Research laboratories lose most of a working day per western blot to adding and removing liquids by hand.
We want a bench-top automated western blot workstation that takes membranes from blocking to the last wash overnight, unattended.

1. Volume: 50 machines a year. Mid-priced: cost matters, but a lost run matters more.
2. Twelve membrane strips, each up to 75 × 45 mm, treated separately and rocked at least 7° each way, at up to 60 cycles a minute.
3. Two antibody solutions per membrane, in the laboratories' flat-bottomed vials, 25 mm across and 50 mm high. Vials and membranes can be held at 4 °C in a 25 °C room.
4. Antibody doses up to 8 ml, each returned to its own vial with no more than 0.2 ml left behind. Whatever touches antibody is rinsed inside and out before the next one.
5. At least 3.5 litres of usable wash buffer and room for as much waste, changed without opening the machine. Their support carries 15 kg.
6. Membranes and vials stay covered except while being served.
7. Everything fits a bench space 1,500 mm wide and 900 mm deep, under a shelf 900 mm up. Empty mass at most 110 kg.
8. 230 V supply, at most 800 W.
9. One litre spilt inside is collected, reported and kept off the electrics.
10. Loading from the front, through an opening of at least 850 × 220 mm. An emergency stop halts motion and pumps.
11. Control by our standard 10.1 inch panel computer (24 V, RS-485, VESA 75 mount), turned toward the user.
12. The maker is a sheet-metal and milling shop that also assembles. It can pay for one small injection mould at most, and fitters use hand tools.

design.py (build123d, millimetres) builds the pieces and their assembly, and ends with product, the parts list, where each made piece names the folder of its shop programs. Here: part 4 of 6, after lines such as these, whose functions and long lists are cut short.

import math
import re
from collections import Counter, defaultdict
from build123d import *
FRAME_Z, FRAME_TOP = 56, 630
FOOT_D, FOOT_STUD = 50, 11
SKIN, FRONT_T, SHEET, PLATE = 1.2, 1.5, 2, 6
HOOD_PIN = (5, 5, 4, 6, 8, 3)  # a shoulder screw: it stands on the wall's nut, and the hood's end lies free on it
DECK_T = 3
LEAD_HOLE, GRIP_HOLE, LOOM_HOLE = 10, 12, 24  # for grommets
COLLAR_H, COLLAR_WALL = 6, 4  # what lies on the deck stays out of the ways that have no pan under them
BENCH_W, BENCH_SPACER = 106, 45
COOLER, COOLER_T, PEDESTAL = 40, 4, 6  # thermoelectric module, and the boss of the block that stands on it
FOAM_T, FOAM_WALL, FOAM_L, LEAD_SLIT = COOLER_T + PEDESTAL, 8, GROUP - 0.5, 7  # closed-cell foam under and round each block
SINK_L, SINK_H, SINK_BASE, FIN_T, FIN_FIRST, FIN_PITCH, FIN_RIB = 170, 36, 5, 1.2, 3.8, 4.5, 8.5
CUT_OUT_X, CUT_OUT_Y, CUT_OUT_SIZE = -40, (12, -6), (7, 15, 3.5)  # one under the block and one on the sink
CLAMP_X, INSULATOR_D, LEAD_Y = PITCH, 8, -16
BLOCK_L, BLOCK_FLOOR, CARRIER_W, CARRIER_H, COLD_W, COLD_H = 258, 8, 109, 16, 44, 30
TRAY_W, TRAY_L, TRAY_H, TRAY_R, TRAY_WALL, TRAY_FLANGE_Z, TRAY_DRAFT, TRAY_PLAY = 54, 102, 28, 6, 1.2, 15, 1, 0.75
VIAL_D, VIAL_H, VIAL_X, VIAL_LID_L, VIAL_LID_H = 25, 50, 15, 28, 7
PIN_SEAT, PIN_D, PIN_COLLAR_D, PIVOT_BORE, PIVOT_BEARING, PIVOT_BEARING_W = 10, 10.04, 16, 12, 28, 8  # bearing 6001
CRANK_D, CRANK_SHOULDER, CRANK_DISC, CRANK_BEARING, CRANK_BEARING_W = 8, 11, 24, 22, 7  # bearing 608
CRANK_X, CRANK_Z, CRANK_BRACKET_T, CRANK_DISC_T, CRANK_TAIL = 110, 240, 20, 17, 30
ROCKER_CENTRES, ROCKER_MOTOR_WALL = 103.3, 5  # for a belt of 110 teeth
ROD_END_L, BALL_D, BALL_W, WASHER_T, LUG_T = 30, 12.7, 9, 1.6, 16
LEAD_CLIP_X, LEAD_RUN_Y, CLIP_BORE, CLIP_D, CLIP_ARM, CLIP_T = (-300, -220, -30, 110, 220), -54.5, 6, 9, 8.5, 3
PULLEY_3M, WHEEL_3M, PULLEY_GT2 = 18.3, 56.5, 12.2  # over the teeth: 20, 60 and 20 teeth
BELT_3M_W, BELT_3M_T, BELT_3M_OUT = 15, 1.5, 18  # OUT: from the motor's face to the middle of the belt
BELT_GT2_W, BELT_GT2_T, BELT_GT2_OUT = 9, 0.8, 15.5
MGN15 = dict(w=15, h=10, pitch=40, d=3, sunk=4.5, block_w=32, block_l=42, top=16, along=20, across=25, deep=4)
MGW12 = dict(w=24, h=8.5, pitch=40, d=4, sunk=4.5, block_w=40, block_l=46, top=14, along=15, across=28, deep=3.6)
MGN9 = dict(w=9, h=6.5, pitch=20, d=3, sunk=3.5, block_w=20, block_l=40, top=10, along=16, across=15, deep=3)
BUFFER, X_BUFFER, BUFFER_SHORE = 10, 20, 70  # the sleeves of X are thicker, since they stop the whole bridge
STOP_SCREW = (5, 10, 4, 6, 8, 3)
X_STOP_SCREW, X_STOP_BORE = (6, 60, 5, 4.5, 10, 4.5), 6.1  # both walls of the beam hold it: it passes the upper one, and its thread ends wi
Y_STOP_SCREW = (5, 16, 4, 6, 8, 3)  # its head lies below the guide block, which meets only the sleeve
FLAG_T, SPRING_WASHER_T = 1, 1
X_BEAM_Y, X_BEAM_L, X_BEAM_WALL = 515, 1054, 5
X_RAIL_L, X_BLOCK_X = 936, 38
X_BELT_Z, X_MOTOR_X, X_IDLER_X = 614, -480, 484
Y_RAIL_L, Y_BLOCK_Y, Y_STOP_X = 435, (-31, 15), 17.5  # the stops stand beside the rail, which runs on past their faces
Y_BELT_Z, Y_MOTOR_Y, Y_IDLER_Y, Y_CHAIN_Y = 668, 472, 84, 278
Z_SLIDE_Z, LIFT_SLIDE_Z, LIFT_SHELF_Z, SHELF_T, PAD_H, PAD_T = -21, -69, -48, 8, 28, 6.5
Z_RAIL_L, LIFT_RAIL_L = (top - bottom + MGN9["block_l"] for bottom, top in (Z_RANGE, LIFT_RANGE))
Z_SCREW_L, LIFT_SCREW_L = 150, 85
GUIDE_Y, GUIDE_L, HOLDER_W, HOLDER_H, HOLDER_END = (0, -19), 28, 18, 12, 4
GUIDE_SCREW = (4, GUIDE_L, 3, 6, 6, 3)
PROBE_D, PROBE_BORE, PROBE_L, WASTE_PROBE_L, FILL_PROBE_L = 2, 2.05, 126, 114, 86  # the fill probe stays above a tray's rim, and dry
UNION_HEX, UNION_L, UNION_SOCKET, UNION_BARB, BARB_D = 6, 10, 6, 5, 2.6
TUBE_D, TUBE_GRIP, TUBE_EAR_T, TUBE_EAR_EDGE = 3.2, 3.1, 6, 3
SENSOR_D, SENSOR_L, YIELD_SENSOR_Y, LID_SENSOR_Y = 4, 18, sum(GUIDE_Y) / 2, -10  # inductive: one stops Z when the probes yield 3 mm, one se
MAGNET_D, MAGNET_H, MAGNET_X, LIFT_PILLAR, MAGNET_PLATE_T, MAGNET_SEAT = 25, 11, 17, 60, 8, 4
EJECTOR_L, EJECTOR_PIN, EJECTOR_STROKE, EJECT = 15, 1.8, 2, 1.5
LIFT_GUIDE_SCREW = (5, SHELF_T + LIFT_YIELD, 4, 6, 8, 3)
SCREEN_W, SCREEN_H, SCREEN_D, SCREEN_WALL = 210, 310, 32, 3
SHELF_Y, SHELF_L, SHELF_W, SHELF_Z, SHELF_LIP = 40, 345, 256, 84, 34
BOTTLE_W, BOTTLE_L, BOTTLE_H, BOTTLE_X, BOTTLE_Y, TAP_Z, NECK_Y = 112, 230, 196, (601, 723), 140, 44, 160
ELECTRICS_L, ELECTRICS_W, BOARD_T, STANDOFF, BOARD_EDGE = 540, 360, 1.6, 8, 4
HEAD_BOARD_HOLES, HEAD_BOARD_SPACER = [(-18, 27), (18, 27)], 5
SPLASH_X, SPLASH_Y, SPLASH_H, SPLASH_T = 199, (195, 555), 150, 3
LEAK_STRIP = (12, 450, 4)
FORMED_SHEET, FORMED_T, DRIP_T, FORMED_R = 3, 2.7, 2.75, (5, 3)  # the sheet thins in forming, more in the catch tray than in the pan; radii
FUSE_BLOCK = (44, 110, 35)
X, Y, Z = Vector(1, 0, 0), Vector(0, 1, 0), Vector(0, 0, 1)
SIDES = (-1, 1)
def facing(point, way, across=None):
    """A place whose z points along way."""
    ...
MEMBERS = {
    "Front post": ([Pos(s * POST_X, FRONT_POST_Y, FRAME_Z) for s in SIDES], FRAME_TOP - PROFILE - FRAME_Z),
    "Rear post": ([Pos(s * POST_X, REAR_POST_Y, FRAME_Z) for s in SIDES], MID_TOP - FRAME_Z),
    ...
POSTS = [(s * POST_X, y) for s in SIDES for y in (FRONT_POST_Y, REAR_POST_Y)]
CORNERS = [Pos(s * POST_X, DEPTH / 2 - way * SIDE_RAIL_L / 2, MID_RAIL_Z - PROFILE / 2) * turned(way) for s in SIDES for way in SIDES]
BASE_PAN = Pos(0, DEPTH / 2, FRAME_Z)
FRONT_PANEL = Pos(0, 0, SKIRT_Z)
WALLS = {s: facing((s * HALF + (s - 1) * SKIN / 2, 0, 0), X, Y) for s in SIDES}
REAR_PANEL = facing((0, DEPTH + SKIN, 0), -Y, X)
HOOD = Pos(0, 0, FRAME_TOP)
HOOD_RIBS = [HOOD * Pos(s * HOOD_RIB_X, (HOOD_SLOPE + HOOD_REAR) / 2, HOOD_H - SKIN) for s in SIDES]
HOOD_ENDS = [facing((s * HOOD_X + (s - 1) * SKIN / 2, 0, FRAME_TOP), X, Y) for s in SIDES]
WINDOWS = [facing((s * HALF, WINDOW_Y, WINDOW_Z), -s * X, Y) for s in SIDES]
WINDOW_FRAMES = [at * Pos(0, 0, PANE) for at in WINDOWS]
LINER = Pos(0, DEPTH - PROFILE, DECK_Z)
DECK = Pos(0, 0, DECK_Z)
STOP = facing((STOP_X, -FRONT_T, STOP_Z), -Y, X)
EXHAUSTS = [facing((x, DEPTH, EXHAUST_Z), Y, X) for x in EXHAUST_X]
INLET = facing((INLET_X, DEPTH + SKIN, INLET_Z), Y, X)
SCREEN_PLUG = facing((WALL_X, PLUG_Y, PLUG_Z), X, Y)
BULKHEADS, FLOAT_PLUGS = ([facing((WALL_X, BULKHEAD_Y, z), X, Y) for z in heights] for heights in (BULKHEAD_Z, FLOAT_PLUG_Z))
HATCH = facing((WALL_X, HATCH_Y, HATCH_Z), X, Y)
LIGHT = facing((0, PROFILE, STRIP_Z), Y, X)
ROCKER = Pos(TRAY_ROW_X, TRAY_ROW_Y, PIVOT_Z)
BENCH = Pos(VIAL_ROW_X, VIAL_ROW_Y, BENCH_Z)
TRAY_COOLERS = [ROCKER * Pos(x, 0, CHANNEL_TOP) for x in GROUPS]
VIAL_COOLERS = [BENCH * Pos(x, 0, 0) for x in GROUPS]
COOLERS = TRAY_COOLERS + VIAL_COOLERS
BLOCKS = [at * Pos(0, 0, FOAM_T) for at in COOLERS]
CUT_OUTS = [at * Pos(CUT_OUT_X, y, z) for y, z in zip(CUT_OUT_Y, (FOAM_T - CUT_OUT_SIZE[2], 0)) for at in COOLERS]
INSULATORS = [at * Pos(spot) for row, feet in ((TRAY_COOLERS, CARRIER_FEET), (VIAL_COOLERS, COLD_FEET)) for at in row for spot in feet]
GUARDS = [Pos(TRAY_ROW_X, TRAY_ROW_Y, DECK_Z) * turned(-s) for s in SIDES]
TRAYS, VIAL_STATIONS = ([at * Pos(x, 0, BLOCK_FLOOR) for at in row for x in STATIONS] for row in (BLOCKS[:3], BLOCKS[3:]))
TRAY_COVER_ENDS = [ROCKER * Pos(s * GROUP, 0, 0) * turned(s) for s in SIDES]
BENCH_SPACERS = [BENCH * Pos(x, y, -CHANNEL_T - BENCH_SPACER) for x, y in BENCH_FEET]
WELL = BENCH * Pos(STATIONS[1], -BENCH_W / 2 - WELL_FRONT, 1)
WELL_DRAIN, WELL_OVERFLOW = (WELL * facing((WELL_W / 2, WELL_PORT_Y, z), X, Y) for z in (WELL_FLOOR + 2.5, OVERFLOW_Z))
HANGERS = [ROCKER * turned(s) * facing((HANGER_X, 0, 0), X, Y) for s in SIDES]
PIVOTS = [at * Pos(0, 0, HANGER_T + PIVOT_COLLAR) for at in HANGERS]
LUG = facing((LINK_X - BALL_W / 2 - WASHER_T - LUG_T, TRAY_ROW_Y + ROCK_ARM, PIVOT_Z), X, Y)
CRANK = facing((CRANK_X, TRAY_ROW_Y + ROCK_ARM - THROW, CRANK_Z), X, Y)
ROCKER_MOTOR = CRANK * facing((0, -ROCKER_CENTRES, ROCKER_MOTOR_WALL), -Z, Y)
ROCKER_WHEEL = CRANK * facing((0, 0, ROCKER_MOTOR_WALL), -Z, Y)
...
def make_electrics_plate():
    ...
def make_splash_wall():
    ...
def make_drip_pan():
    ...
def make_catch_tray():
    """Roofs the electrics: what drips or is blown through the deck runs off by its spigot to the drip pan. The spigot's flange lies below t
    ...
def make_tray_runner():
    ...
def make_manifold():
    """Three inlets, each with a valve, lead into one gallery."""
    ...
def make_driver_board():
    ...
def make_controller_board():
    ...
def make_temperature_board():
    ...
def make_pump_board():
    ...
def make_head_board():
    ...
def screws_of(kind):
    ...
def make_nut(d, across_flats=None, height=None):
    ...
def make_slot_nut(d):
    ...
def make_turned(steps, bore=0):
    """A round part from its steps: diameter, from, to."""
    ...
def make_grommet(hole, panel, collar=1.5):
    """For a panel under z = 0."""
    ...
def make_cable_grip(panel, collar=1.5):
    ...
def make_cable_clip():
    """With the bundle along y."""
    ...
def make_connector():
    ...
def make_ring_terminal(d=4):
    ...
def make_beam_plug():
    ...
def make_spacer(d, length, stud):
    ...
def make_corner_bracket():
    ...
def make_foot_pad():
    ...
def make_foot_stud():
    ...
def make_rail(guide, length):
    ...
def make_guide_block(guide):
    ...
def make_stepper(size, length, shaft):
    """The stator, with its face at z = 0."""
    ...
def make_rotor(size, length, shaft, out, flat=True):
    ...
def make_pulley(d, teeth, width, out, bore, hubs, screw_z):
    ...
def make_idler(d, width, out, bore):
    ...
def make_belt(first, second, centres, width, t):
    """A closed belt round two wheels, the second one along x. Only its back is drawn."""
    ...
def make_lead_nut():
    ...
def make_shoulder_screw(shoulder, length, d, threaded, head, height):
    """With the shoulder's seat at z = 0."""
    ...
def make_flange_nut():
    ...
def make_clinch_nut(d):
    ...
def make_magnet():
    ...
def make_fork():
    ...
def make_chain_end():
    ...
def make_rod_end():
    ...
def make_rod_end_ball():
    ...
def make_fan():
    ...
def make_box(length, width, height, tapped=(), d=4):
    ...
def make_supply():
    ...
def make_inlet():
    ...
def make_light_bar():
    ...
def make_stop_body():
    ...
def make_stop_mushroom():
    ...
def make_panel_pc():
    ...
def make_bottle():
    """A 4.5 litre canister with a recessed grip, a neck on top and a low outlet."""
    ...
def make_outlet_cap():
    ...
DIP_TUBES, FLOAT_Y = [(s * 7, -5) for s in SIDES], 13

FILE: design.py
def make_bottle_cap(tubes=DIP_TUBES, tube_end=8 - BOTTLE_H, float_z=22 - BOTTLE_H):
    """The buffer's: two dip tubes, and a float that falls with half a litre left."""
    with BuildPart() as cap:
        rod(62, (0, 18))
        fillet(cap.faces().sort_by(Axis.Z)[-1].edges(), 2)
        rod(56, (0, 14), mode=CUT)
        rod(4, (tube_end, 28), tubes)
        rod(2.4, (tube_end, 28), tubes, CUT)
        rod(7, (float_z - 14, 22), [(0, FLOAT_Y)])
        rod(20, (float_z - 10, float_z + 10), [(0, FLOAT_Y)])
    return cap.part


def make_waste_cap():
    """An inlet that ends above the liquid, and a float that rises at 4 litres."""
    return make_bottle_cap(DIP_TUBES[:1], -8, -28)


def make_vial():
    with BuildPart() as vial:
        rod(VIAL_D, (0, VIAL_H))
        rod(VIAL_D - 2, (1, VIAL_H), mode=CUT)
    return vial.part


def make_barb(d=BARB_D, bore=1.6):
    with BuildPart() as barb:
        rod(5, (-5, 0))
        extrude(hexagon(7), 4)
        rod(d, (4, 11))
        rod(bore, (-5, 11), mode=CUT)
    return barb.part


def make_probe_union():
    """The nut, below, swages a ferrule onto the probe."""
    with BuildPart() as union:
        for z in ((0, UNION_L / 2 - 0.5), (UNION_L / 2 + 0.5, UNION_L)):
            prism(hexagon(UNION_HEX), z)
        rod(UNION_HEX - 1.5, (0, UNION_L))
        rod(BARB_D, (UNION_L, UNION_L + UNION_BARB))
        rod(PROBE_D, (0, UNION_SOCKET), mode=CUT)
        rod(PROBE_D - 2 * PROBE_WALL, (0, UNION_L + UNION_BARB), mode=CUT)
    return union.part


def make_line_union():
    with BuildPart() as union:
        for z in ((0, 5), (6, 12)):
            prism(hexagon(7), z)
        rod(5.5, (5, 6))
        rod(5, (-PLATE, 0))
        rod(BARB_D, (-PLATE - 7, -PLATE))
        rod(TUBE_D, (4, 12), mode=CUT)
        rod(1.6, (-PLATE - 7, 4), mode=CUT)
    return union.part


def make_ejector():
    with BuildPart() as ejector:
        rod(4, (0, EJECTOR_L))
        rod(EJECTOR_PIN + 0.1, (0, 8), mode=CUT)
        prism(hexagon(2), (EJECTOR_L - 2, EJECTOR_L), mode=CUT)
    return ejector.part


def make_ejector_pin():
    with BuildPart() as pin:
        rod(EJECTOR_PIN, (-EJECTOR_STROKE, 8 - EJECTOR_STROKE))
        fillet(pin.faces().sort_by(Axis.Z)[0].edges(), 0.6)
    return pin.part


def make_plug():
    with BuildPart() as plug:
        rod(5, (-5, 0))
        extrude(hexagon(7), 4)
    return plug.part


def make_pump():
    with BuildPart() as pump:
        extrude(slots(64, 20, [(0, 0)]), 3)
        rod(44, (0, 22))
        rod(32, (-62, 0))
        rod(33, (4, 22), mode=CUT)
        rod(4.1, (-10, 4), mode=CUT)
        rod(3.4, (17, 30), seats(Y, [(s * 11, 0, 13) for s in SIDES]))
        rod(CLEARANCE[3], (0, 3), spots(PUMPS[0], PUMP_SCREWS.places[:2]), CUT)
    return pump.part


def make_pump_rotor():
    with BuildPart() as rotor:
        rod(4, (-9.9, 18))
        rod(26, (18, 21))
        rod(10, (5, 18), PolarLocations(10.5, 3).locations)
    return rotor.part


SYRINGE_AXIS = facing((0, 0, 76), X)


def make_syringe_pump():
    with BuildPart() as pump:
        block(both(230), both(44), (0, 60))
        block((82, 112), both(28), (60, 90))
        rod(18, (-2, 82), [SYRINGE_AXIS])
        rod(14.6, (-2, 76), [SYRINGE_AXIS], CUT)
        block((-92, -14), both(12.2), (45, 60), CUT)
        rod(3.4, (14, 22), [facing((97, 0, 76), way) for way in (X, Y, Z)])  # the valve's ports: buffer, probe, waste
        rod(4, (0, 8), spots(SYRINGE, SYRINGE_SCREWS.places), CUT)
    return pump.part


def make_syringe_piston():
    with BuildPart() as piston:
        rod(14.5, (70, 76), [SYRINGE_AXIS])
        rod(6, (-14, 70), [SYRINGE_AXIS])
        block((-32, -14), both(12), (45.1, 84))
    return piston.part


def make_valve():
    with BuildPart() as valve:
        block(both(22), both(26), (0, 4))
        rod(18, (4, 40))
        extrude(slots(11, 3, [(0, -1)], 90), 2, mode=CUT)  # the room under the diaphragm, open
        rod(CLEARANCE[3], (0, 4), spots(VALVES[0], VALVE_SCREWS.places[:2]), CUT)
    return valve.part


if __name__ == "__main__":
    fan, fork, barb = make_fan(), make_fork(), make_barb()
    x_block, y_block, lift_block = (make_guide_block(guide) for guide in (MGN15, MGW12, MGN9))
    stepper_57, y_motor, lift_motor = make_stepper(57, 56, 8), make_stepper(42, 47, 5), make_stepper(42, 34, 8)
    pulley_3m = make_pulley(PULLEY_3M, 20, BELT_3M_W, BELT_3M_OUT, 8, [(17, 2, 9.5)], 5.5)
    pulley_gt2 = make_pulley(PULLEY_GT2, 20, BELT_GT2_W, BELT_GT2_OUT, 5, [(15, 3, 10)], 6.5)
    crank_pulley = make_pulley(WHEEL_3M, 60, BELT_3M_W, BELT_3M_OUT, 8, [(11, ROCKER_MOTOR_WALL, 9.5), (18, 26.5, 35)], 31)
    slot_nuts = {d: make_slot_nut(d) for d in SLOT_NUTS}
    bench_spacer, lifter_pillar, board_spacer = make_spacer(4, BENCH_SPACER, 6), make_spacer(4, LIFT_PILLAR, 10), make_spacer(3, HEAD_BOARD_SPACER, 6)
    supply, panel_pc, syringe_pump, magnet, rod_end = make_supply(), make_panel_pc(), make_syringe_pump(), make_magnet(), make_rod_end()
    relay = make_box(44, 60, 70, spots(RELAY, RELAY_SCREWS.places))
    terminals = make_box(90, 28, 20, spots(TERMINALS, TERMINAL_SCREWS.places))
    fuse_block = make_box(*FUSE_BLOCK, spots(FUSES, FUSE_SCREWS.places))

    def copies(piece, places):
        return [at * piece for at in places]

    assembly = Compound(children=[
        # Frame
        *copies(make_front_post(), MEMBERS["Front post"][0]),  # Front post
        *copies(make_rear_post(), MEMBERS["Rear post"][0]),  # Rear post
        *copies(make_front_strip(), MEMBERS["Front strip"][0]),  # Front strip
        *copies(make_lower_side_rail(), MEMBERS["Lower side rail"][0]),  # Lower side rail
        *copies(make_upper_side_rail(), MEMBERS["Upper side rail"][0]),  # Upper side rail
        *copies(make_cross_rail(), MEMBERS["Cross rail"][0]),  # Cross rail
        *copies(make_corner_bracket(), CORNERS),  # Corner bracket
        *copies(make_foot_pad(), [Pos(x, y, 0) for x, y in POSTS]),  # Foot pad
        *copies(make_foot_stud(), [Pos(x, y, 0) for x, y in POSTS]),  # Foot stud
        *copies(make_nut(8), [facing((x, y, FRAME_Z - SKIN), -Z) for x, y in POSTS]),  # Foot nut
        # Skins
        BASE_PAN * make_base_pan(),  # Base pan-1
        FRONT_PANEL * make_front_panel(),  # Front panel-1
        WALLS[-1] * make_left_wall(),  # Left wall-1
        WALLS[1] * make_right_wall(),  # Right wall-1
        HATCH * make_service_hatch(),  # Service hatch-1
        REAR_PANEL * make_rear_panel(),  # Rear panel-1
        HOOD * make_hood(),  # Hood-1
        *copies(make_hood_end(), HOOD_ENDS),  # Hood end
        *copies(make_hood_rib(), HOOD_RIBS),  # Hood rib
        *copies(make_shoulder_screw(*HOOD_PIN), HOOD_PINS),  # Hood screw
        *copies(make_window(), WINDOWS),  # Window
        *copies(make_window_frame(), WINDOW_FRAMES),  # Window frame
        LINER * make_liner(),  # Liner-1
        DECK * make_deck(),  # Deck-1
        LIGHT * make_light_bar(),  # Light bar-1
        STOP * make_stop_body(),  # Stop switch-1
        STOP * make_stop_mushroom(),  # Stop button-1
        STOP * make_turned([(29, -FRONT_T - 6, -FRONT_T)], 22),  # Stop switch nut-1
        *copies(fan, EXHAUSTS),  # Exhaust fan
        INLET * make_inlet(),  # Mains inlet-1
        SCREEN_PLUG * make_turned([(19, 0, 3), (13, 3, 38), (16, -14, 0)]),  # Screen plug-1
        SCREEN_PLUG * Pos(0, 0, -SKIN - 3) * make_nut(16, 19, 3),  # Screen plug nut-1
        *copies(make_turned([(2.6, -22, 33), (12, 0, 16), (10, 16, 24), (8, -12, 0)], 1.6), BULKHEADS),  # Bulkhead union
        *copies(make_turned([(11, 0, 3), (9, 3, 30), (8, -10, 0)]), FLOAT_PLUGS),  # Float plug
        *copies(make_nut(8, 12, 4), [at * Pos(0, 0, -SKIN - 4) for at in BULKHEADS + FLOAT_PLUGS]),  # Bulkhead nut
        *copies(make_grommet(LEAD_HOLE, DECK_T), [*LEAD_WAYS, FORK_WAY]),  # Lead grommet
        *copies(make_grommet(LEAD_HOLE, DECK_T, COLLAR_H), DECK_WAYS),  # Deck grommet
        *copies(make_grommet(LOOM_HOLE, DECK_T), RISERS),  # Riser grommet
        *copies(make_grommet(LOOM_HOLE, SPLASH_T), SPLASH_WAYS),  # Splash grommet
        HOSE_WAY * make_grommet(GRIP_HOLE, SPLASH_T),  # Hose grommet-1

        LOOM_GRIP * make_cable_grip(DECK_T),  # Loom grip-1
        COLLAR * make_link_collar(),  # Link collar-1
        # Screen and shelf
        SCREEN * make_screen_housing(),  # Screen housing-1
        SCREEN_GRIP * make_cable_grip(SCREEN_WALL),  # Screen cable grip-1
        SCREEN * panel_pc,  # Touchscreen-1
        SCREEN_BACK * make_screen_back(),  # Screen back-1
        *copies(make_turned([(4, -4, 0)], 3), [SCREEN * facing((x, y, -SCREEN_D), -Z) for x, y in SCREEN_BOSSES]),  # Insert
        BRACKET * make_screen_bracket(),  # Screen bracket-1
        SHELF * Pos(SHELF_W / 2, 0, 0) * make_shelf(),  # Shelf-1
        SHELF * make_shelf_support(),  # Shelf support-1
        BOTTLE_TRAY * make_bottle_tray(),  # Bottle tray-1
        *copies(make_bottle(), BOTTLES),  # Bottle
        *copies(make_outlet_cap(), [at * facing((0, -2, TAP_Z), -Y, X) for at in BOTTLES]),  # Outlet cap
        BOTTLES[0] * Pos(0, NECK_Y, BOTTLE_H + 2) * make_bottle_cap(),  # Bottle cap-1
        BOTTLES[1] * Pos(0, NECK_Y, BOTTLE_H + 2) * make_waste_cap(),  # Waste cap-1
        # Coolers, trays and vials
        *copies(make_box(COOLER, COOLER, COOLER_T), COOLERS),  # Peltier module
        *copies(make_carrier_pad(), TRAY_COOLERS),  # Carrier pad
        *copies(make_block_pad(), VIAL_COOLERS),  # Block pad
        *copies(make_heat_sink(), COOLERS),  # Heat sink
        *copies(fan, [at * Pos(0, 0, -SINK_H) for at in COOLERS]),  # Cooler fan
        *copies(make_turned([(INSULATOR_D, 0, FOAM_T)], 4.3), INSULATORS),  # Insulator
        *copies(make_turned([(4, -5, 0), (8, 0, 10)]), THERMISTORS),  # Thermistor
        *copies(make_box(*CUT_OUT_SIZE), CUT_OUTS),  # Thermal cut-out
        *copies(make_tray_carrier(), BLOCKS[:3]),  # Tray carrier
        *copies(make_cold_block(), BLOCKS[3:]),  # Cold block
        *copies(make_jacket(), [at * Pos(0, 0, k * FOAM_T) for at in BLOCKS[3:] for k in range(3)]),  # Jacket
        *copies(make_vial_collar(), [at * Pos(0, 0, COLD_H) for at in BLOCKS[3:]]),  # Vial collar
        *copies(make_tray_jacket(), [at * Pos(0, 0, k * FOAM_T) for at in BLOCKS[:3] for k in range(2)]),  # Tray jacket
        *copies(make_rocker_guard(), GUARDS),  # Rocker guard
        ROCKER * make_rocker_channel(),  # Rocker channel-1
        *copies(make_cable_clip(), CLIPS),  # Cable clip
        CONNECTOR * make_connector(),  # Rocker connector-1
        ROCKER * make_tray_cover(),  # Tray cover-1
        *copies(make_tray_end_cover(), TRAY_COVER_ENDS),  # Tray end cover
        *copies(make_tray(), TRAYS),  # Tray
        *copies(make_tray_lid(), [at * Pos(0, 0, TRAY_H) for at in TRAYS]),  # Tray lid
        BENCH * make_cooler_bench(),  # Cooler bench-1
        *copies(bench_spacer, BENCH_SPACERS),  # Bench spacer
        BENCH * make_vial_cover(),  # Vial cover-1
        *copies(make_vial(), [at * Pos(s * VIAL_X, 0, 0) for at in VIAL_STATIONS for s in SIDES]),  # Vial
        *copies(make_vial_lid(), [at * Pos(0, 0, VIAL_H) for at in VIAL_STATIONS]),  # Vial lid
        WELL * make_rinse_well(),  # Rinse well-1
        # Rocker drive
        *copies(make_hanger(), HANGERS),  # Hanger
        *copies(make_pivot_pin(), PIVOTS),  # Pivot pin
        *copies(make_pivot_block(), PIVOTS),  # Pivot block
        *copies(make_turned([(17.1, 0, PIVOT_BEARING_W)], PIVOT_BORE), PIVOTS),  # Pivot bearing inner
        *copies(make_turned([(PIVOT_BEARING, 0, PIVOT_BEARING_W)], 17.2), PIVOTS),  # Pivot bearing outer
        LUG * make_rocker_lug(),  # Rocker lug-1
        ROCKER_FLAG * make_rocker_flag(),  # Rocker flag-1
        CRANK * make_crank_bracket(),  # Crank bracket-1
        CRANK * make_crankshaft(),  # Crankshaft-1
        *copies(make_turned([(12.5, 0, CRANK_BEARING_W)], CRANK_D), CRANK_BEARINGS),  # Crank bearing inner
        *copies(make_turned([(CRANK_BEARING, 0, CRANK_BEARING_W)], 12.6), CRANK_BEARINGS),  # Crank bearing outer
        CRANK * make_turned([(CRANK_SHOULDER, CRANK_BEARING_W, CRANK_BRACKET_T - CRANK_BEARING_W)], CRANK_D + 0.1),  # Crank sleeve-1
        ROCKER_WHEEL * crank_pulley,  # Crank pulley-1
        ROCKER_MOTOR * Pos(0, 0, BELT_3M_OUT) * make_belt(PULLEY_3M, WHEEL_3M, ROCKER_CENTRES, BELT_3M_W, BELT_3M_T),  # Rocker belt-1
        *copies(rod_end, ROD_ENDS),  # Rod end
        *copies(make_rod_end_ball(), ROD_ENDS),  # Rod end ball
        *copies(make_turned([(12, 0, WASHER_T)], 6.4), [at * Pos(0, 0, -BALL_W / 2 - WASHER_T) for at in ROD_ENDS]),  # Washer
        LINK * Pos(0, 0, LINK_L / 2 + 20) * make_turned([(6, -40, 0)]),  # Link rod-1
        *copies(make_nut(6), [LINK, LINK * facing((0, 0, LINK_L), -Z)]),  # Link nut
        # X axis; the second stepper, rotor and pulley are the rocker's
        X_BEAM * make_x_beam(),  # X beam-1
        *copies(make_beam_plug(), BEAM_PLUGS),  # Beam plug
        BEAM_COVER * make_beam_cover(),  # Beam cover-1
        TROUGH * make_chain_trough(),  # Chain trough-1
        *copies(make_rail(MGN15, X_RAIL_L), X_RAILS),  # X rail
        *copies(x_block, X_BLOCKS),  # X block
        X_MOTOR * make_x_motor_plate(),  # X motor plate-1
        X_IDLER * make_x_idler_plate(),  # X idler plate-1
        *copies(stepper_57, [X_MOTOR, ROCKER_MOTOR]),  # Stepper 57
        *copies(make_rotor(57, 56, 8, 21), [X_MOTOR, ROCKER_MOTOR]),  # Rotor 57
        *copies(pulley_3m, [X_MOTOR, ROCKER_MOTOR]),  # Motor pulley
        X_IDLER * make_idler(PULLEY_3M, BELT_3M_W, BELT_3M_OUT, 10),  # X idler-1
        X_IDLER * make_turned([(10, PLATE, PLATE + X_IDLER_L)], 5),  # X idler sleeve-1
        X_MOTOR * Pos(0, 0, BELT_3M_OUT) * make_belt(PULLEY_3M, PULLEY_3M, X_IDLER_X - X_MOTOR_X, BELT_3M_W, BELT_3M_T),  # X belt-1
        *copies(make_turned([(X_BUFFER, 0, X_BUFFER_L)], X_STOP_SCREW[0]), X_STOPS),  # X stop buffer
        *copies(make_shoulder_screw(*X_STOP_SCREW), X_STOP_SEATS),  # X stop screw
        Y_STOP * make_turned([(BUFFER, 0, Y_STOP_SCREW[1])], Y_STOP_SCREW[0]),  # Y stop buffer-1
        Y_STOP * make_shoulder_screw(*Y_STOP_SCREW),  # Y stop screw-1
        *copies(make_turned([(BUFFER, 0, STOP_SCREW[1])], STOP_SCREW[0]), END_STOPS),  # End stop buffer
        *copies(make_shoulder_screw(*STOP_SCREW), END_STOPS),  # End stop screw
        Y_BUFFER * make_turned([(BUFFER, 0, BUFFER), (4, -6, 0)]),  # Y buffer-1
        *copies(fork, FORKS),  # Home sensor
        *copies(make_chain_end(), CHAIN_ENDS),  # Chain end
        # Bridge
        REAR_CARRIAGE * make_rear_carriage(),  # Rear carriage-1
        FRONT_CARRIAGE * make_front_carriage(),  # Front carriage-1
        X_CLAMP * make_x_clamp(),  # X belt clamp-1
        X_FLAG * make_x_flag(),  # X flag-1
        BRIDGE * make_bridge(),  # Bridge-1
        X_CHAIN_ARM * make_x_chain_arm(),  # X chain arm-1
        Y_RAIL * make_rail(MGW12, Y_RAIL_L),  # Y rail-1
        *copies(y_block, Y_BLOCKS),  # Y block
        Y_MOTOR * make_y_motor_plate(),  # Y motor plate-1
        Y_IDLER * make_y_idler_plate(),  # Y idler plate-1
        Y_FLAG * make_y_flag(),  # Y flag-1
        Y_MOTOR * y_motor,  # Y motor-1
        Y_MOTOR * make_rotor(42, 47, 5, 22),  # Y rotor-1
        Y_MOTOR * pulley_gt2,  # Y pulley-1
        Y_IDLER * make_idler(PULLEY_GT2, BELT_GT2_W, BELT_GT2_OUT, 6),  # Y idler-1
        Y_IDLER * make_turned([(6, PLATE, PLATE + Y_IDLER_L)], 3),  # Y idler sleeve-1
        Y_MOTOR * Pos(0, 0, BELT_GT2_OUT) * make_belt(PULLEY_GT2, PULLEY_GT2, Y_MOTOR_Y - Y_IDLER_Y, BELT_GT2_W, BELT_GT2_T),  # Y belt-1
        # Head
        HEAD * make_head_plate(),  # Head plate-1
        HEAD * Pos(*MOTOR_WAY, PLATE) * make_grommet(MOTOR_HOLE, PLATE),  # Head grommet-1
        BACK_PLATE * make_back_plate(),  # Back plate-1
        BELT_POST * make_belt_post(),  # Belt post-1
        Y_CLAMP * make_y_clamp(),  # Y belt clamp-1
        Y_CHAIN_ARM * make_y_chain_arm(),  # Y chain arm-1
        HEAD * make_probe_cover(),  # Probe cover-1
        HEAD * make_lifter_cover(),  # Lifter cover-1
        Z_RAIL * make_rail(MGN9, Z_RAIL_L),  # Z rail-1
        LIFT_RAIL * make_rail(MGN9, LIFT_RAIL_L),  # Lifter rail-1
        LIFT_BLOCKS[0] * lift_block,  # Z block-1
        LIFT_BLOCKS[1] * lift_block,  # Lifter block-1
        Z_MOTOR * lift_motor,  # Z motor-1
        Z_MOTOR * make_rotor(42, 34, 8, Z_SCREW_L, flat=False),  # Z lead screw-1
        Z_SLIDE * Pos(0, 0, SHELF_T / 2) * make_lead_nut(),  # Z nut-1
        LIFT_SHELF * make_lifter_motor_shelf(),  # Lifter motor shelf-1
        LIFT_MOTOR * lift_motor,  # Lifter motor-1
        LIFT_MOTOR * make_rotor(42, 34, 8, LIFT_SCREW_L, flat=False),  # Lifter lead screw-1
        LIFT_SLIDE * Pos(0, 0, SHELF_T / 2) * make_lead_nut(),  # Lifter nut-1
        Z_SLIDE * make_probe_slide(),  # Probe slide-1
        LIFT_SLIDE * make_lifter_slide(),  # Lifter slide-1
        *copies(make_lift_flag(), LIFT_FLAGS),  # Lift flag
        HOLDER * make_probe_holder(),  # Probe holder-1
        *copies(make_shoulder_screw(*GUIDE_SCREW), GUIDES),  # Guide screw
        *copies(make_probe_spring(), [HOLDER * Pos(0, y, HOLDER_H) for y in GUIDE_Y]),  # Probe spring
        PROBE * make_probe(),  # Probe-1
        WASTE_PROBE * make_waste_probe(),  # Waste probe-1
        FILL_PROBE * make_fill_probe(),  # Fill probe-1
        *copies(make_probe_union(), UNIONS),  # Probe union
        LINE_UNION * make_line_union(),  # Line union-1
        MAGNET_PLATE * make_magnet_plate(),  # Magnet plate-1
        *copies(lifter_pillar, PILLARS),  # Lifter pillar
        *copies(make_lifter_spring(), PILLARS),  # Lifter spring
        *copies(make_shoulder_screw(*LIFT_GUIDE_SCREW), [at * Pos(0, 0, LIFT_PILLAR) for at in PILLARS]),  # Lifter guide screw
        *copies(make_turned([(SENSOR_D, 0, SENSOR_L)]), [YIELD_SENSOR, LID_SENSOR]),  # Proximity sensor
        *copies(magnet, [MAGNET_PLATE * Pos(s * MAGNET_X, 0, -MAGNET_SEAT) for s in SIDES]),  # Lid magnet
        EJECTOR * make_ejector(),  # Ejector-1
        EJECTOR * make_ejector_pin(),  # Ejector pin-1
        HEAD_BOARD * make_head_board(),  # Head board-1
        *copies(board_spacer, HEAD_BOARD_SPACERS),  # Board spacer
        # Electrics and fluidics
        ELECTRICS * make_electrics_plate(),  # Electrics plate-1
        *copies(supply, SUPPLIES),  # Power supply
        *copies(make_driver_board(), DRIVERS),  # Stepper driver board
        CONTROLLER * make_controller_board(),  # Controller board-1
        *copies(make_temperature_board(), COOLER_BOARDS),  # Temperature board
        PUMP_BOARD * make_pump_board(),  # Pump board-1
        *copies(make_turned([(4.2, 0, STANDOFF)], 3), STANDOFFS),  # Standoff
        RELAY * relay,  # Stop relay-1
        TERMINALS * terminals,  # Mains terminal block-1
        FUSES * fuse_block,  # Fuse block-1
        *copies(make_turned([(4, 0, 12)]), [at * Pos(0, 0, -t) for at, t in zip(PRESSED_EARTHS, (SKIN, SKIN, DECK_T))]),  # Earth stud
        *copies(make_turned([(STUD_FLANGE_D, 0, STUD_FLANGE), (4, 0, 10)]), WELDED_EARTHS.values()),  # Earth weld stud
        *copies(make_turned([(8, 0, EARTH_WASHER_T)], 4.3), EARTHS),  # Toothed washer
        *copies(make_ring_terminal(), [at * Pos(0, 0, EARTH_WASHER_T) for at in EARTHS]),  # Earth ring terminal
        FRAME_EARTH * make_turned([(11, 0, EARTH_WASHER_T)], 6.4),  # Frame toothed washer-1
        FRAME_EARTH * Pos(0, 0, EARTH_WASHER_T) * make_ring_terminal(6),  # Frame ring terminal-1
        SPLASH * make_splash_wall(),  # Splash wall-1
        DRIP_PAN * make_drip_pan(),  # Drip pan-1
        LEAK_SENSOR * make_box(*LEAK_STRIP),  # Leak sensor-1
        *copies(make_tray_runner(), RUNNERS),  # Tray runner
        CATCH_TRAY * make_catch_tray(),  # Catch tray-1
        CATCH_SPIGOT * make_turned([(14, FORMED_T, FORMED_T + 0.8), (8, -7, FORMED_T), (6, -17, -7)], 4.5),  # Drain spigot-1
        CATCH_SPIGOT * Pos(0, 0, -4) * make_nut(8, 12, 4),  # Spigot nut-1
        *copies(make_pump(), PUMPS),  # Peristaltic pump
        *copies(make_pump_rotor(), PUMPS),  # Pump rotor
        SYRINGE * syringe_pump,  # Syringe pump-1
        SYRINGE * make_syringe_piston(),  # Syringe piston-1
        MANIFOLD * make_manifold(),  # Manifold-1
        *copies(make_valve(), VALVES),  # Solenoid valve
        *copies(barb, [*MANIFOLD_PORTS, WELL_DRAIN]),  # Barb
        WELL_OVERFLOW * make_barb(4.6, 3),  # Overflow barb-1
        MANIFOLD_PLUG * make_plug(),  # Blanking plug-1

        # Fasteners
        *copies(slot_nuts[3], SLOT_NUTS[3]),  # Slot nut M3
        *copies(slot_nuts[5], SLOT_NUTS[5]),  # Slot nut M5
        *copies(slot_nuts[6], SLOT_NUTS[6]),  # Slot nut M6
        *copies(make_clinch_nut(3), CLINCH_NUTS[3]),  # Clinch nut M3
        *copies(make_clinch_nut(4), CLINCH_NUTS[4]),  # Clinch nut M4
        *copies(make_flange_nut(), ROCKER_MOTOR_NUTS),  # Flange lock nut
        *copies(make_turned([(5.6, 0, SPRING_WASHER_T)], 3.1), WASHERS[3]),  # Spring washer
        *copies(make_turned([(13, 0, SPRING_WASHER_T)], 8.4), WASHERS[8]),  # Serrated washer
        *copies(make_nut(3), INLET_NUTS + CATCH_STOP_NUTS),  # Nut M3
        *copies(make_nut(4), [*EXHAUST_NUTS, *(at * Pos(0, 0, EARTH_WASHER_T + RING_T) for at in EARTHS)]),  # Nut M4
        *screws_of("Button screw M3x6"),  # Button screw M3x6
        *screws_of("Button screw M3x8"),  # Button screw M3x8
        *screws_of("Button screw M3x10"),  # Button screw M3x10
        *screws_of("Button screw M3x10, thread lock"),  # Button screw M3x10, thread lock
        *screws_of("Button screw M3x12"),  # Button screw M3x12
        *screws_of("Button screw M4x6"),  # Button screw M4x6
        *screws_of("Button screw M4x8"),  # Button screw M4x8
        *screws_of("Button screw M4x8, thread lock"),  # Button screw M4x8, thread lock
        *screws_of("Button screw M4x10, thread lock"),  # Button screw M4x10, thread lock
        *screws_of("Button screw M4x12"),  # Button screw M4x12
        *screws_of("Button screw M4x30"),  # Button screw M4x30
        *screws_of("Button screw M5x10"),  # Button screw M5x10
        *screws_of("Button screw M5x12"),  # Button screw M5x12
        *screws_of("Cap screw M3x8"),  # Cap screw M3x8
        *screws_of("Cap screw M3x10"),  # Cap screw M3x10
        *screws_of("Cap screw M3x10, thread lock"),  # Cap screw M3x10, thread lock
        *screws_of("Cap screw M3x12"),  # Cap screw M3x12
        *screws_of("Cap screw M3x12, thread lock"),  # Cap screw M3x12, thread lock
        *screws_of("Cap screw M3x20, thread lock"),  # Cap screw M3x20, thread lock
        *screws_of("Cap screw M3x25, thread lock"),  # Cap screw M3x25, thread lock
        *screws_of("Cap screw M4x10"),  # Cap screw M4x10
        *screws_of("Cap screw M4x10, thread lock"),  # Cap screw M4x10, thread lock
        *screws_of("Cap screw M4x12"),  # Cap screw M4x12
        *screws_of("Cap screw M4x16"),  # Cap screw M4x16
        *screws_of("Cap screw M4x20, thread lock"),  # Cap screw M4x20, thread lock
        *screws_of("Cap screw M4x25, thread lock"),  # Cap screw M4x25, thread lock
        *screws_of("Cap screw M4x35"),  # Cap screw M4x35
        *screws_of("Cap screw M5x12"),  # Cap screw M5x12
        *screws_of("Cap screw M5x16"),  # Cap screw M5x16
        *screws_of("Cap screw M5x30, thread lock"),  # Cap screw M5x30, thread lock
        *screws_of("Cap screw M5x45"),  # Cap screw M5x45
        *screws_of("Cap screw M6x12"),  # Cap screw M6x12
        *screws_of("Cap screw M6x20, thread lock"),  # Cap screw M6x20, thread lock
        *screws_of("Cap screw M8x45"),  # Cap screw M8x45
        *screws_of("Set screw M3x4, thread lock"),  # Set screw M3x4, thread lock
        *screws_of("Set screw M3x4"),  # Set screw M3x4
        *screws_of("Set screw M3x8"),  # Set screw M3x8
    ])

    # ------------------------------------------------------------ pieces

    WHITE, IVORY, ANODISED, STAINLESS = "#dde2e6 paint", "#f6f2e8 paint", "aluminium", "stainless steel"
    STEEL, SHEET_ALU, PLATE_ALU, PROFILE_ALU = "steel DC01", "aluminium 5052-H32", "aluminium 6061-T6", "aluminium 6063-T6"

    def made(material, finish, *names):
        return {name: {"folder": name.lower().replace(" ", "_"), "material": material, "finish": finish} for name in names}

    def threads(piece, *diameters, male=False):
        """The threads of a bought piece: its round faces of these diameters."""
        found = []
        for face in piece.located(Location()).faces().filter_by(GeomType.CYLINDER):
            axis = face.axis_of_rotation
            if axis and (d := round(2 * face.radius, 2)) in diameters and face.is_circular_convex == male:
                along = [(Vector(v) - axis.position).dot(axis.direction) for v in face.vertices()]
                ends = [[round(c, 3) for c in axis.position + axis.direction * s] for s in (min(along), max(along))]
                found.append({"male": male, "d": d, "pitch": THREAD_PITCH.get(d, 1.5), "from": ends[0], "to": ends[1]})
        return found

    def bought(name, finish, material, grams=None, *lists):
        return {"bought": name, "finish": finish, "material": material, **({"grams": grams} if grams else {}), **({"threads": sum(lists, [])} if lists else {})}

    def thread_along(d, z, male=True):
        return [{"male": male, "d": d, "pitch": THREAD_PITCH.get(d, 1.5), "from": [0, 0, z[0]], "to": [0, 0, z[1]]}]

    FOOT, STOP_SWITCH = "levelling foot M8, pad 50", "emergency stop switch 22 mm, two NC contacts, turn to release"
    MOTOR_57, MOTOR_42 = "stepper motor NEMA 23, 57 x 56, 1.2 N m, 2.5 A", "stepper motor NEMA 17, 42 x 47, 0.45 N m, 1.5 A"
    Z_DRIVE, LIFT_DRIVE = (f"stepper motor NEMA 17, 0.3 N m, 1.2 A, with lead screw Tr8x2 x {length} and acetal nut" for length in (Z_SCREW_L, LIFT_SCREW_L))
    X_GUIDE, Y_GUIDE = f"profile rail MGN15 x {X_RAIL_L} with two blocks", f"profile rail MGW12 x {Y_RAIL_L} with two blocks"
    Z_GUIDE, LIFT_GUIDE = (f"profile rail MGN9 x {length} with block" for length in (Z_RAIL_L, LIFT_RAIL_L))
    X_IDLER_UNIT, Y_IDLER_UNIT = "idler pulley 3M, 20 teeth, on two ball bearings", "idler pulley GT2, 20 teeth, on two ball bearings"
    PUMP, SYRINGE_UNIT = "peristaltic pump with gear motor 24 V 7 W, 100 ml/min", "syringe pump 10 ml, 60 mm stroke, with three-port distribution valve and its compression fittings, stepper driver and home switch, 24 V 20 W, RS-485"
    ROD_END, FAN_UNIT = "rod end SI6, M6, stainless", "fan 80 x 25, 24 V 2 W"
    EJECTOR_UNIT = f"spring plunger M4 x {EJECTOR_L} with acetal pin, stroke {EJECTOR_STROKE}, 1.5 to 3 N, with thread lock"

    pieces = {
        **made(PROFILE_ALU, "#c3cddb aluminium", "Front post", "Rear post", "Front strip", "Lower side rail", "Upper side rail", "Cross rail"),
        **made(PROFILE_ALU, ANODISED, "X beam", "Heat sink", "Tray runner"),
        **made(STEEL, WHITE, "Base pan", "Front panel", "Left wall", "Right wall", "Service hatch", "Rear panel", "Hood", "Hood end", "Hood rib", "Shelf", "Shelf support"),
        **made("mild steel S235", WHITE, "Screen bracket"),
        **made(SHEET_ALU, IVORY, "Liner", "Deck", "Beam cover", "Tray cover", "Tray end cover", "Vial cover", "Probe cover", "Lifter cover", "Rocker guard"),
        **made(SHEET_ALU, WHITE, "Screen back", "Bottle tray"),
        **made(SHEET_ALU, "#3f8fdc paint", "Window frame"),
        **made(SHEET_ALU, "#8f9db0 paint", "Chain trough"),
        **made(SHEET_ALU, ANODISED, "Rocker channel", "Cooler bench", "X chain arm", "Y chain arm", "Splash wall"),
        **made(PLATE_ALU, ANODISED, "Tray carrier", "Cold block", "Hanger", "Rocker lug", "Pivot block", "Crank bracket", "X motor plate", "X idler plate", "Rear carriage", "Front carriage", "Bridge",
               "Y motor plate", "Y idler plate", "Head plate", "Back plate", "Belt post", "Probe slide", "Lifter slide", "Lifter motor shelf", "Magnet plate", "X belt clamp", "Y belt clamp"),
        **made("stainless steel 304", STAINLESS, "Rocker flag", "X flag", "Y flag", "Lift flag", "Probe spring", "Lifter spring"),
        **made("HIPS", "grey plastic", "Drip pan"),
        **made("ABS V0", "grey plastic", "Catch tray"),
        **made("stainless steel 303", STAINLESS, "Pivot pin", "Crankshaft"),
        **made("stainless steel 316", STAINLESS, "Probe", "Waste probe", "Fill probe"),
        **made("stainless steel 430", IVORY, "Tray lid", "Vial lid"),
        **made("galvanised steel DX51D", "zinc steel", "Electrics plate"),
        **made("rubber EPDM", "black rubber", "Link collar"),
        **made("acrylic", "#8fbfee clear", "Window"),
        **made("acetal (POM)", "black plastic", "Rinse well"),
        **made("acetal (POM)", "white plastic", "Probe holder", "Manifold"),
        **made("foam", "white foam", "Carrier pad", "Block pad", "Jacket", "Tray jacket", "Vial collar"),
        **made("PP", "#f1ece6 plastic", "Tray"),
        **made("PA12", "#d3d9e2 paint", "Screen housing"),
        **made("FR4", "green", "Stepper driver board", "Controller board", "Temperature board", "Pump board", "Head board"),
        "Corner bracket": bought("corner bracket 30 x 30 x 20 for slot 8", "aluminium", "aluminium"),
        "Foot pad": bought(FOOT, "black rubber", "PA6"),
        "Foot stud": bought(FOOT, "blackened steel", "steel", None, thread_along(8, (31, FRAME_Z + FOOT_STUD))),
        "Light bar": bought("LED light bar 900, warm white, 24 V 10 W", "white plastic", "aluminium", 180),
        "Stop switch": bought(STOP_SWITCH, "black plastic", "PA6", 35, thread_along(22, (-14, 0))),
        "Stop button": bought(STOP_SWITCH, "#c0202c plastic", "PA6"),
        "Stop switch nut": bought("ring nut M22x1.5", "black plastic", "PA6", None, thread_along(22, (-FRONT_T - 6, -FRONT_T), False)),
        "Exhaust fan": bought(FAN_UNIT, "black plastic", "PBT-GF30", 75),
        "Cooler fan": bought("fan 80 x 25, 24 V 3 W, ball bearings", "black plastic", "PBT-GF30", 75),
        "Mains inlet": bought("mains inlet C14 with switch, filter and two fuses T 6.3 A, 250 V", "black plastic", "PA6", 90),
        "Screen plug": bought("round panel connector M16 with plug, 6 poles", "chrome", "zinc", 30, thread_along(16, (-14, 0))),
        "Screen plug nut": bought("panel nut M16x1.5", "chrome", "brass", None, thread_along(16, (0, 3), False)),
        "Bulkhead union": bought("bulkhead quick coupling M8 with shut-off and insert, for 3.2 mm tube", "white plastic", "PP", None, thread_along(8, (-12, 0))),
        "Float plug": bought("round panel connector M8 with keyed plug, 2 poles", "black plastic", "PA6", None, thread_along(8, (-10, 0))),
        "Drain spigot": bought("flush drain spigot M8 with seal, for 6 mm hose", "white plastic", "PP", None, thread_along(8, (-7, FORMED_T))),
        "Spigot nut": bought("bulkhead nut M8", "white plastic", "PP", None, thread_along(8, (0, 4), False)),
        "Leak sensor": bought(f"conductive leak sensor, strip {LEAK_STRIP[1]} long with two electrodes", "black plastic", "PVC"),
        "Proximity sensor": bought(f"inductive proximity switch, smooth barrel {SENSOR_D} x {SENSOR_L}, range 1.5, 24 V, NPN", STAINLESS, STAINLESS),
        "Insulator": bought(f"spacer sleeve {INSULATOR_D} x 4.3 x {FOAM_T}", "white plastic", "PA6-GF30"),
        "Crank sleeve": bought("ground spacer sleeve 8 x 11 x 6", "steel", "steel"),
        "Fuse block": bought("covered blade fuse block for 24 V, three groups: 2 A and 3 A; six of 3 A; two of 7.5 A", "black plastic", "PA6", 110, threads(fuse_block, 4)),
        "Bulkhead nut": bought("bulkhead nut M8", "white plastic", "PP", None, thread_along(8, (0, 4), False)),
        **{f"{name} grommet": bought(f"grommet for a hole of {hole} in a panel of {panel}", "black rubber", "rubber")
           for name, hole, panel in (("Lead", LEAD_HOLE, DECK_T), ("Riser", LOOM_HOLE, DECK_T), ("Splash", LOOM_HOLE, SPLASH_T), ("Hose", GRIP_HOLE, SPLASH_T), ("Head", MOTOR_HOLE, PLATE))},
        "Beam plug": bought(f"end plug for square tube 40 x 40 x {X_BEAM_WALL}", "grey plastic", "LDPE"),
        "Deck grommet": bought(f"sealing grommet for a hole of {LEAD_HOLE} in a panel of {DECK_T}, with a collar {COLLAR_H} high", "black rubber", "rubber EPDM"),
        "Loom grip": bought("sealing strain relief grommet for a 6 mm cable, hole 12", "black rubber", "rubber EPDM"),
        "Cable clip": bought(f"screw-down cable clip for a bundle of {CLIP_BORE}", "white plastic", "PA6"),
        "Rocker connector": bought("keyed and latched connector, 18 poles, 5 A, socket with feet and plug", "black plastic", "PA6", 12),
        "Screen cable grip": bought("strain relief grommet for a 6 mm cable, hole 12", "black rubber", "rubber"),
        "Earth weld stud": bought(f"earthing weld stud M4 x 10 with contact flange {STUD_FLANGE_D}", "copper", "steel", None, thread_along(4, (STUD_FLANGE, 10))),
        "Flange lock nut": bought("serrated flange nut DIN 6923, M4", "zinc steel", "steel", None, thread_along(4, (0, 4.6), False)),
        "Spring washer": bought("spring washer DIN 7980, M3", STAINLESS, STAINLESS),
        "Serrated washer": bought("serrated safety washer DIN 9250, M8", "zinc steel", "steel"),
        "Frame toothed washer": bought("toothed lock washer DIN 6798 A, M6", "zinc steel", "steel"),
        "Frame ring terminal": bought("ring terminal M6", "tin", "copper"),
        "Thermal cut-out": bought("bimetal thermal cut-out, opens at 65 C, 5 A, insulated", "white plastic", "steel", 2),
        "Toothed washer": bought("toothed lock washer DIN 6798 A, M4", "zinc steel", "steel"),
        "Earth ring terminal": bought("ring terminal M4", "tin", "copper"),
        "Touchscreen": bought("panel computer with 10.1 inch touchscreen, 24 V 12 W, RS-485, VESA 75", "#1b1c28 plastic", "ABS", 950, threads(panel_pc, 4)),
        "Bottle": bought("canister 4.5 litres with low outlet", "#3f7fd0 clear", "PC", None, [{"male": True, "d": 56, "pitch": 3, "from": [0, NECK_Y, BOTTLE_H + 2], "to": [0, NECK_Y, BOTTLE_H + 16]}, {"male": True, "d": 24, "pitch": 3, "from": [0, -2, TAP_Z], "to": [0, -14, TAP_Z]}]),
        "Outlet cap": bought("screw cap 24", "white plastic", "PP", None, [{"male": False, "d": 24, "pitch": 3, "from": [0, 0, 0], "to": [0, 0, 12]}]),
        **{name: bought(f"vented cap 56 with a screw ring that turns on its own, {fittings}", "#2f6fc4 plastic", "PP", None, [{"male": False, "d": 56, "pitch": 3, "from": [0, 0, 0], "to": [0, 0, 14]}])
           for name, fittings in (("Bottle cap", "two dip tubes and a low-level float switch"), ("Waste cap", "a short inlet and a high-level float switch"))},
        "Peltier module": bought("thermoelectric module 40 x 40, edge sealed, with a graphite pad on each face, 24 V 50 W", "white plastic", "ceramic", 25),
        "Thermistor": bought("screw-in thermistor NTC 10k, M4", "steel", "stainless steel", None, thread_along(4, (-5, 0))),
        "Vial": bought(f"flat-bottomed vial {VIAL_D} x {VIAL_H}", "clear", "PP"),
        "Bench spacer": bought(f"hexagon spacer M4 x {BENCH_SPACER}, male and female", "steel", "steel", None, threads(bench_spacer, 4), threads(bench_spacer, 4, male=True)),
        "Lifter pillar": bought(f"hexagon spacer M4 x {LIFT_PILLAR}, male and female", "steel", "steel", None, threads(lifter_pillar, 4), threads(lifter_pillar, 4, male=True)),
        "Board spacer": bought(f"hexagon spacer M3 x {HEAD_BOARD_SPACER}, male and female", "steel", "steel", None, threads(board_spacer, 3), threads(board_spacer, 3, male=True)),
        "Pivot bearing inner": {"bought": "BEARING 6001"}, "Pivot bearing outer": {"bought": "BEARING 6001"},
        "Crank bearing inner": {"bought": "BEARING 608"}, "Crank bearing outer": {"bought": "BEARING 608"},
        "Crank pulley": bought("timing pulley 3M, 60 teeth, bore 8", "aluminium", "aluminium", None, threads(crank_pulley, 3)),
        "Motor pulley": bought("timing pulley 3M, 20 teeth, bore 8", "aluminium", "aluminium", None, threads(pulley_3m, 3)),
        "Y pulley": bought("timing pulley GT2, 20 teeth, bore 5", "aluminium", "aluminium", None, threads(pulley_gt2, 3)),
        "Rocker belt": bought("timing belt 330-3M, 15 wide", "black rubber", "rubber"),
        "X belt": bought("timing belt 3M, 15 wide, polyurethane with steel cords", "white plastic", "TPU"),
        "Y belt": bought("timing belt GT2, 9 wide", "black rubber", "rubber"),
        "Rod end": bought(ROD_END, STAINLESS, STAINLESS, None, threads(rod_end, 6)),
        "Rod end ball": bought(ROD_END, STAINLESS, STAINLESS),
        "X rail": bought(X_GUIDE, "steel", "steel"), "X block": bought(X_GUIDE, "steel", "steel", 59, threads(x_block, 3)),
        "Y rail": bought(Y_GUIDE, "steel", "steel"), "Y block": bought(Y_GUIDE, "#b8383a plastic", "steel", 71, threads(y_block, 3)),
        "Z rail": bought(Z_GUIDE, "steel", "steel"), "Z block": bought(Z_GUIDE, "steel", "steel", 26, threads(lift_block, 3)),
        "Lifter rail": bought(LIFT_GUIDE, "steel", "steel"), "Lifter block": bought(LIFT_GUIDE, "steel", "steel", 26, threads(lift_block, 3)),
        "Stepper 57": bought(MOTOR_57, "black paint", "steel", 520), "Rotor 57": bought(MOTOR_57, "steel", "steel", 200),
        "Y motor": bought(MOTOR_42, "black paint", "steel", 270, threads(y_motor, 3)), "Y rotor": bought(MOTOR_42, "steel", "steel", 90),
        "Z motor": bought(Z_DRIVE, "black paint", "steel", 170, threads(lift_motor, 3)), "Z lead screw": bought(Z_DRIVE, "steel", "steel", 110), "Z nut": bought(Z_DRIVE, "black plastic", "acetal"),
        "Lifter motor": bought(LIFT_DRIVE, "black paint", "steel", 170, threads(lift_motor, 3)), "Lifter lead screw": bought(LIFT_DRIVE, "steel", "steel", 90), "Lifter nut": bought(LIFT_DRIVE, "black plastic", "acetal"),
        "X idler": bought(X_IDLER_UNIT, "aluminium", "aluminium"), "X idler sleeve": bought(X_IDLER_UNIT, "steel", "steel"),
        "Y idler": bought(Y_IDLER_UNIT, "aluminium", "aluminium"), "Y idler sleeve": bought(Y_IDLER_UNIT, "steel", "steel"),
        "X stop buffer": bought(f"polyurethane bumper sleeve {X_BUFFER} x {X_STOP_SCREW[0]} x {X_BUFFER_L}, {BUFFER_SHORE} Shore A", "black rubber", "rubber"),
        "Y stop buffer": bought(f"polyurethane bumper sleeve {BUFFER} x {Y_STOP_SCREW[0]} x {Y_STOP_SCREW[1]}, {BUFFER_SHORE} Shore A", "black rubber", "rubber"),
        "End stop buffer": bought(f"polyurethane bumper sleeve {BUFFER} x {STOP_SCREW[0]} x {STOP_SCREW[1]}", "black rubber", "rubber"),
        **{f"{name} screw": bought(f"shoulder screw {size[0]} x {size[1]}, M{size[2]}, {grade}, with thread lock", "steel", material, None, thread_along(size[2], (-size[3], 0)))
           for name, size, grade, material in (("X stop", X_STOP_SCREW, f"thread {X_STOP_SCREW[3]} long, 12.9", "steel"), ("Y stop", Y_STOP_SCREW, "12.9", "steel"), ("End stop", STOP_SCREW, "12.9", "steel"),
                                               ("Guide", GUIDE_SCREW, "A2", STAINLESS), ("Lifter guide", LIFT_GUIDE_SCREW, "A2", STAINLESS), ("Hood", HOOD_PIN, "A2", STAINLESS))},
        "Y buffer": bought(f"rubber buffer 10 x 10 with M4 stud, {BUFFER_SHORE} Shore A", "black rubber", "rubber", None, thread_along(4, (-6, 0))),
        "Home sensor": bought("optical fork, home switch, 5 to 24 V", "black plastic", "PBT-GF30"),
        "Chain end": bought("end bracket of a drag chain 18 x 30, R38", "black plastic", "PA6"),
        "Lid magnet": bought("holding electromagnet 25 x 11, 24 V 3 W, 50 N", "blackened steel", "steel", 32, threads(magnet, 4)),
        "Ejector": bought(EJECTOR_UNIT, STAINLESS, STAINLESS, None, thread_along(4, (0, EJECTOR_L))), "Ejector pin": bought(EJECTOR_UNIT, "white plastic", "acetal"),
        "Power supply": bought("enclosed power supply 230 V to 24 V, 350 W", "aluminium", "aluminium", 760, threads(supply, 4)),
        "Stop relay": bought("safety contactor, 24 V coil with suppressor, 16 A", "grey plastic", "PA6", 230, threads(relay, 4)),
        "Mains terminal block": bought("covered terminal block, 6 ways, 250 V 20 A", "black plastic", "PA6", 70, threads(terminals, 4)),
        "Peristaltic pump": bought(PUMP, "white plastic", "acetal", 190), "Pump rotor": bought(PUMP, "#2f6fc4 plastic", "acetal"),
        "Syringe pump": bought(SYRINGE_UNIT, "black paint", "aluminium", 1300, threads(syringe_pump, 4)), "Syringe piston": bought(SYRINGE_UNIT, "steel", "stainless steel", 60),
        "Solenoid valve": bought("two-way solenoid valve for a manifold, inert, 24 V 3 W", "black plastic", "PPS", 45),
        "Barb": bought("barbed fitting M5 with seal, for 3.2 mm tube", "white plastic", "PP", None, thread_along(5, (-5, 0))),
        "Overflow barb": bought("barbed fitting M5 with seal, for hose 6 x 4", "white plastic", "PP", None, thread_along(5, (-5, 0))),
        "Probe union": bought("miniature union, compression nut and ferrule for a 2 mm capillary to a barb for 3.2 mm tube", STAINLESS, "stainless steel 316"),
        "Line union": bought("through union M5, compression nut and ferrule for 3.2 mm FEP tube to a barb for 3.2 mm tube", STAINLESS, "stainless steel 316", None, thread_along(5, (-PLATE, 0))),
        "Blanking plug": bought("blanking plug M5 with seal", "white plastic", "PP", None, thread_along(5, (-5, 0))),
        **{f"Slot nut M{d}": bought(f"slot nut M{d} for slot 8, with leaf spring", "zinc steel", "steel", None, threads(nut, d)) for d, nut in slot_nuts.items()},
        **{name: {"bought": standard} for name, standard in (("Foot nut", "ISO4032 M8"), ("Link nut", "ISO4032 M6"), ("Nut M4", "ISO4032 M4"), ("Nut M3", "ISO4032 M3"), ("Link rod", "ROD M6x40"), ("Washer", "ISO7089 M6"),
                                                             ("Insert", "INSERT M3x4"), ("Clinch nut M3", "CLINCH M3"), ("Clinch nut M4", "CLINCH M4"), ("Standoff", f"STANDOFF M3x{STANDOFF}"), ("Earth stud", "STUD M4x12"))},
        **{kind: {"bought": {"Cap": "ISO4762", "Button": "ISO7380", "Set": "ISO4026"}[kind.split()[0]] + " M{}x{}".format(*screw_size(kind)), "finish": STAINLESS, "material": STAINLESS} for kind in SCREWS},
    }

    # ------------------------------------------------------------ bodies and joints

    def each(piece, *numbers):
        """Copies by number: each("Tray", 3) is the first three, each("Tray", 4, 6) the fourth to the sixth."""
        first, last = numbers if len(numbers) > 1 else (1, numbers[0])
        return [f"{piece}-{k}" for k in range(first, last + 1)]

    def one(*names):
        return [name if name[-1].isdigit() and "-" in name else f"{name}-1" for name in names]

    def screws(*sets):
        return [name for s in sets for name in (*s.names, *s.washers, *s.nuts)]

    OPEN_TRAY, OPEN_VIALS = 7, 2
    PROBE_NAMES = one("Probe", "Waste probe", "Fill probe")
    tray_lids = [name for name in each("Tray lid", 12) if name != f"Tray lid-{OPEN_TRAY}"]
    bodies = {
        "frame": [],
        "bridge": [*one("Bridge", "Rear carriage", "Front carriage", "X belt clamp", "X flag", "X chain arm", "Y rail", "Y motor plate", "Y idler plate", "Y flag", "Y motor", "Y idler sleeve", "Y belt"),
                   *each("X block", 4), *one("Y buffer", "Y stop buffer", "Y stop screw"), *each("Chain end", 2, 3),
                   *screws(X_FLAG_SCREWS, X_BLOCK_SCREWS, X_CLAMP_SCREWS, BRIDGE_REAR_SCREWS, BRIDGE_FRONT_SCREWS, Y_RAIL_SCREWS, Y_MOTOR_SCREWS, Y_MOTOR_PLATE_SCREWS, Y_IDLER_PLATE_SCREWS, Y_IDLER_SCREW, *CHAIN_SCREWS[1:3])],
        "head": [*one("Head plate", "Back plate", "Belt post", "Y belt clamp", "Y chain arm", "Probe cover", "Lifter cover", "Z rail", "Lifter rail", "Z motor", "Lifter motor", "Lifter motor shelf", "Head board", "Head grommet", "Line union", "Chain end-4"),
                 *each("Y block", 2), *each("End stop buffer", 2), *each("End stop screw", 2), *each("Home sensor", 2, 4), *each("Board spacer", 2),
                 *screws(Y_BLOCK_SCREWS, BACK_PLATE_SCREWS, Z_MOTOR_SCREWS, LIFT_MOTOR_SCREWS, LIFT_SHELF_SCREWS, LIFT_RAIL_SCREWS, POST_SCREWS, Y_CLAMP_SCREWS, Y_CHAIN_ARM_SCREWS, HEAD_BOARD_SCREWS,
                         PROBE_COVER_SCREWS, LIFTER_COVER_SCREWS, CHAIN_SCREWS[3], *FORK_SCREWS[1:4])],
        "probe slide": [*one("Probe slide", "Z block", "Z nut", "Lift flag-1", "Proximity sensor-1"), *each("Guide screw", 2), *each("Probe spring", 2), *screws(Z_PAD_SCREWS, Z_NUT_SCREWS)],
        "probes": [*one("Probe holder"), *PROBE_NAMES, *each("Probe union", 3), *screws(PROBE_SCREW, NOZZLE_SCREWS, TARGET_SCREW)],
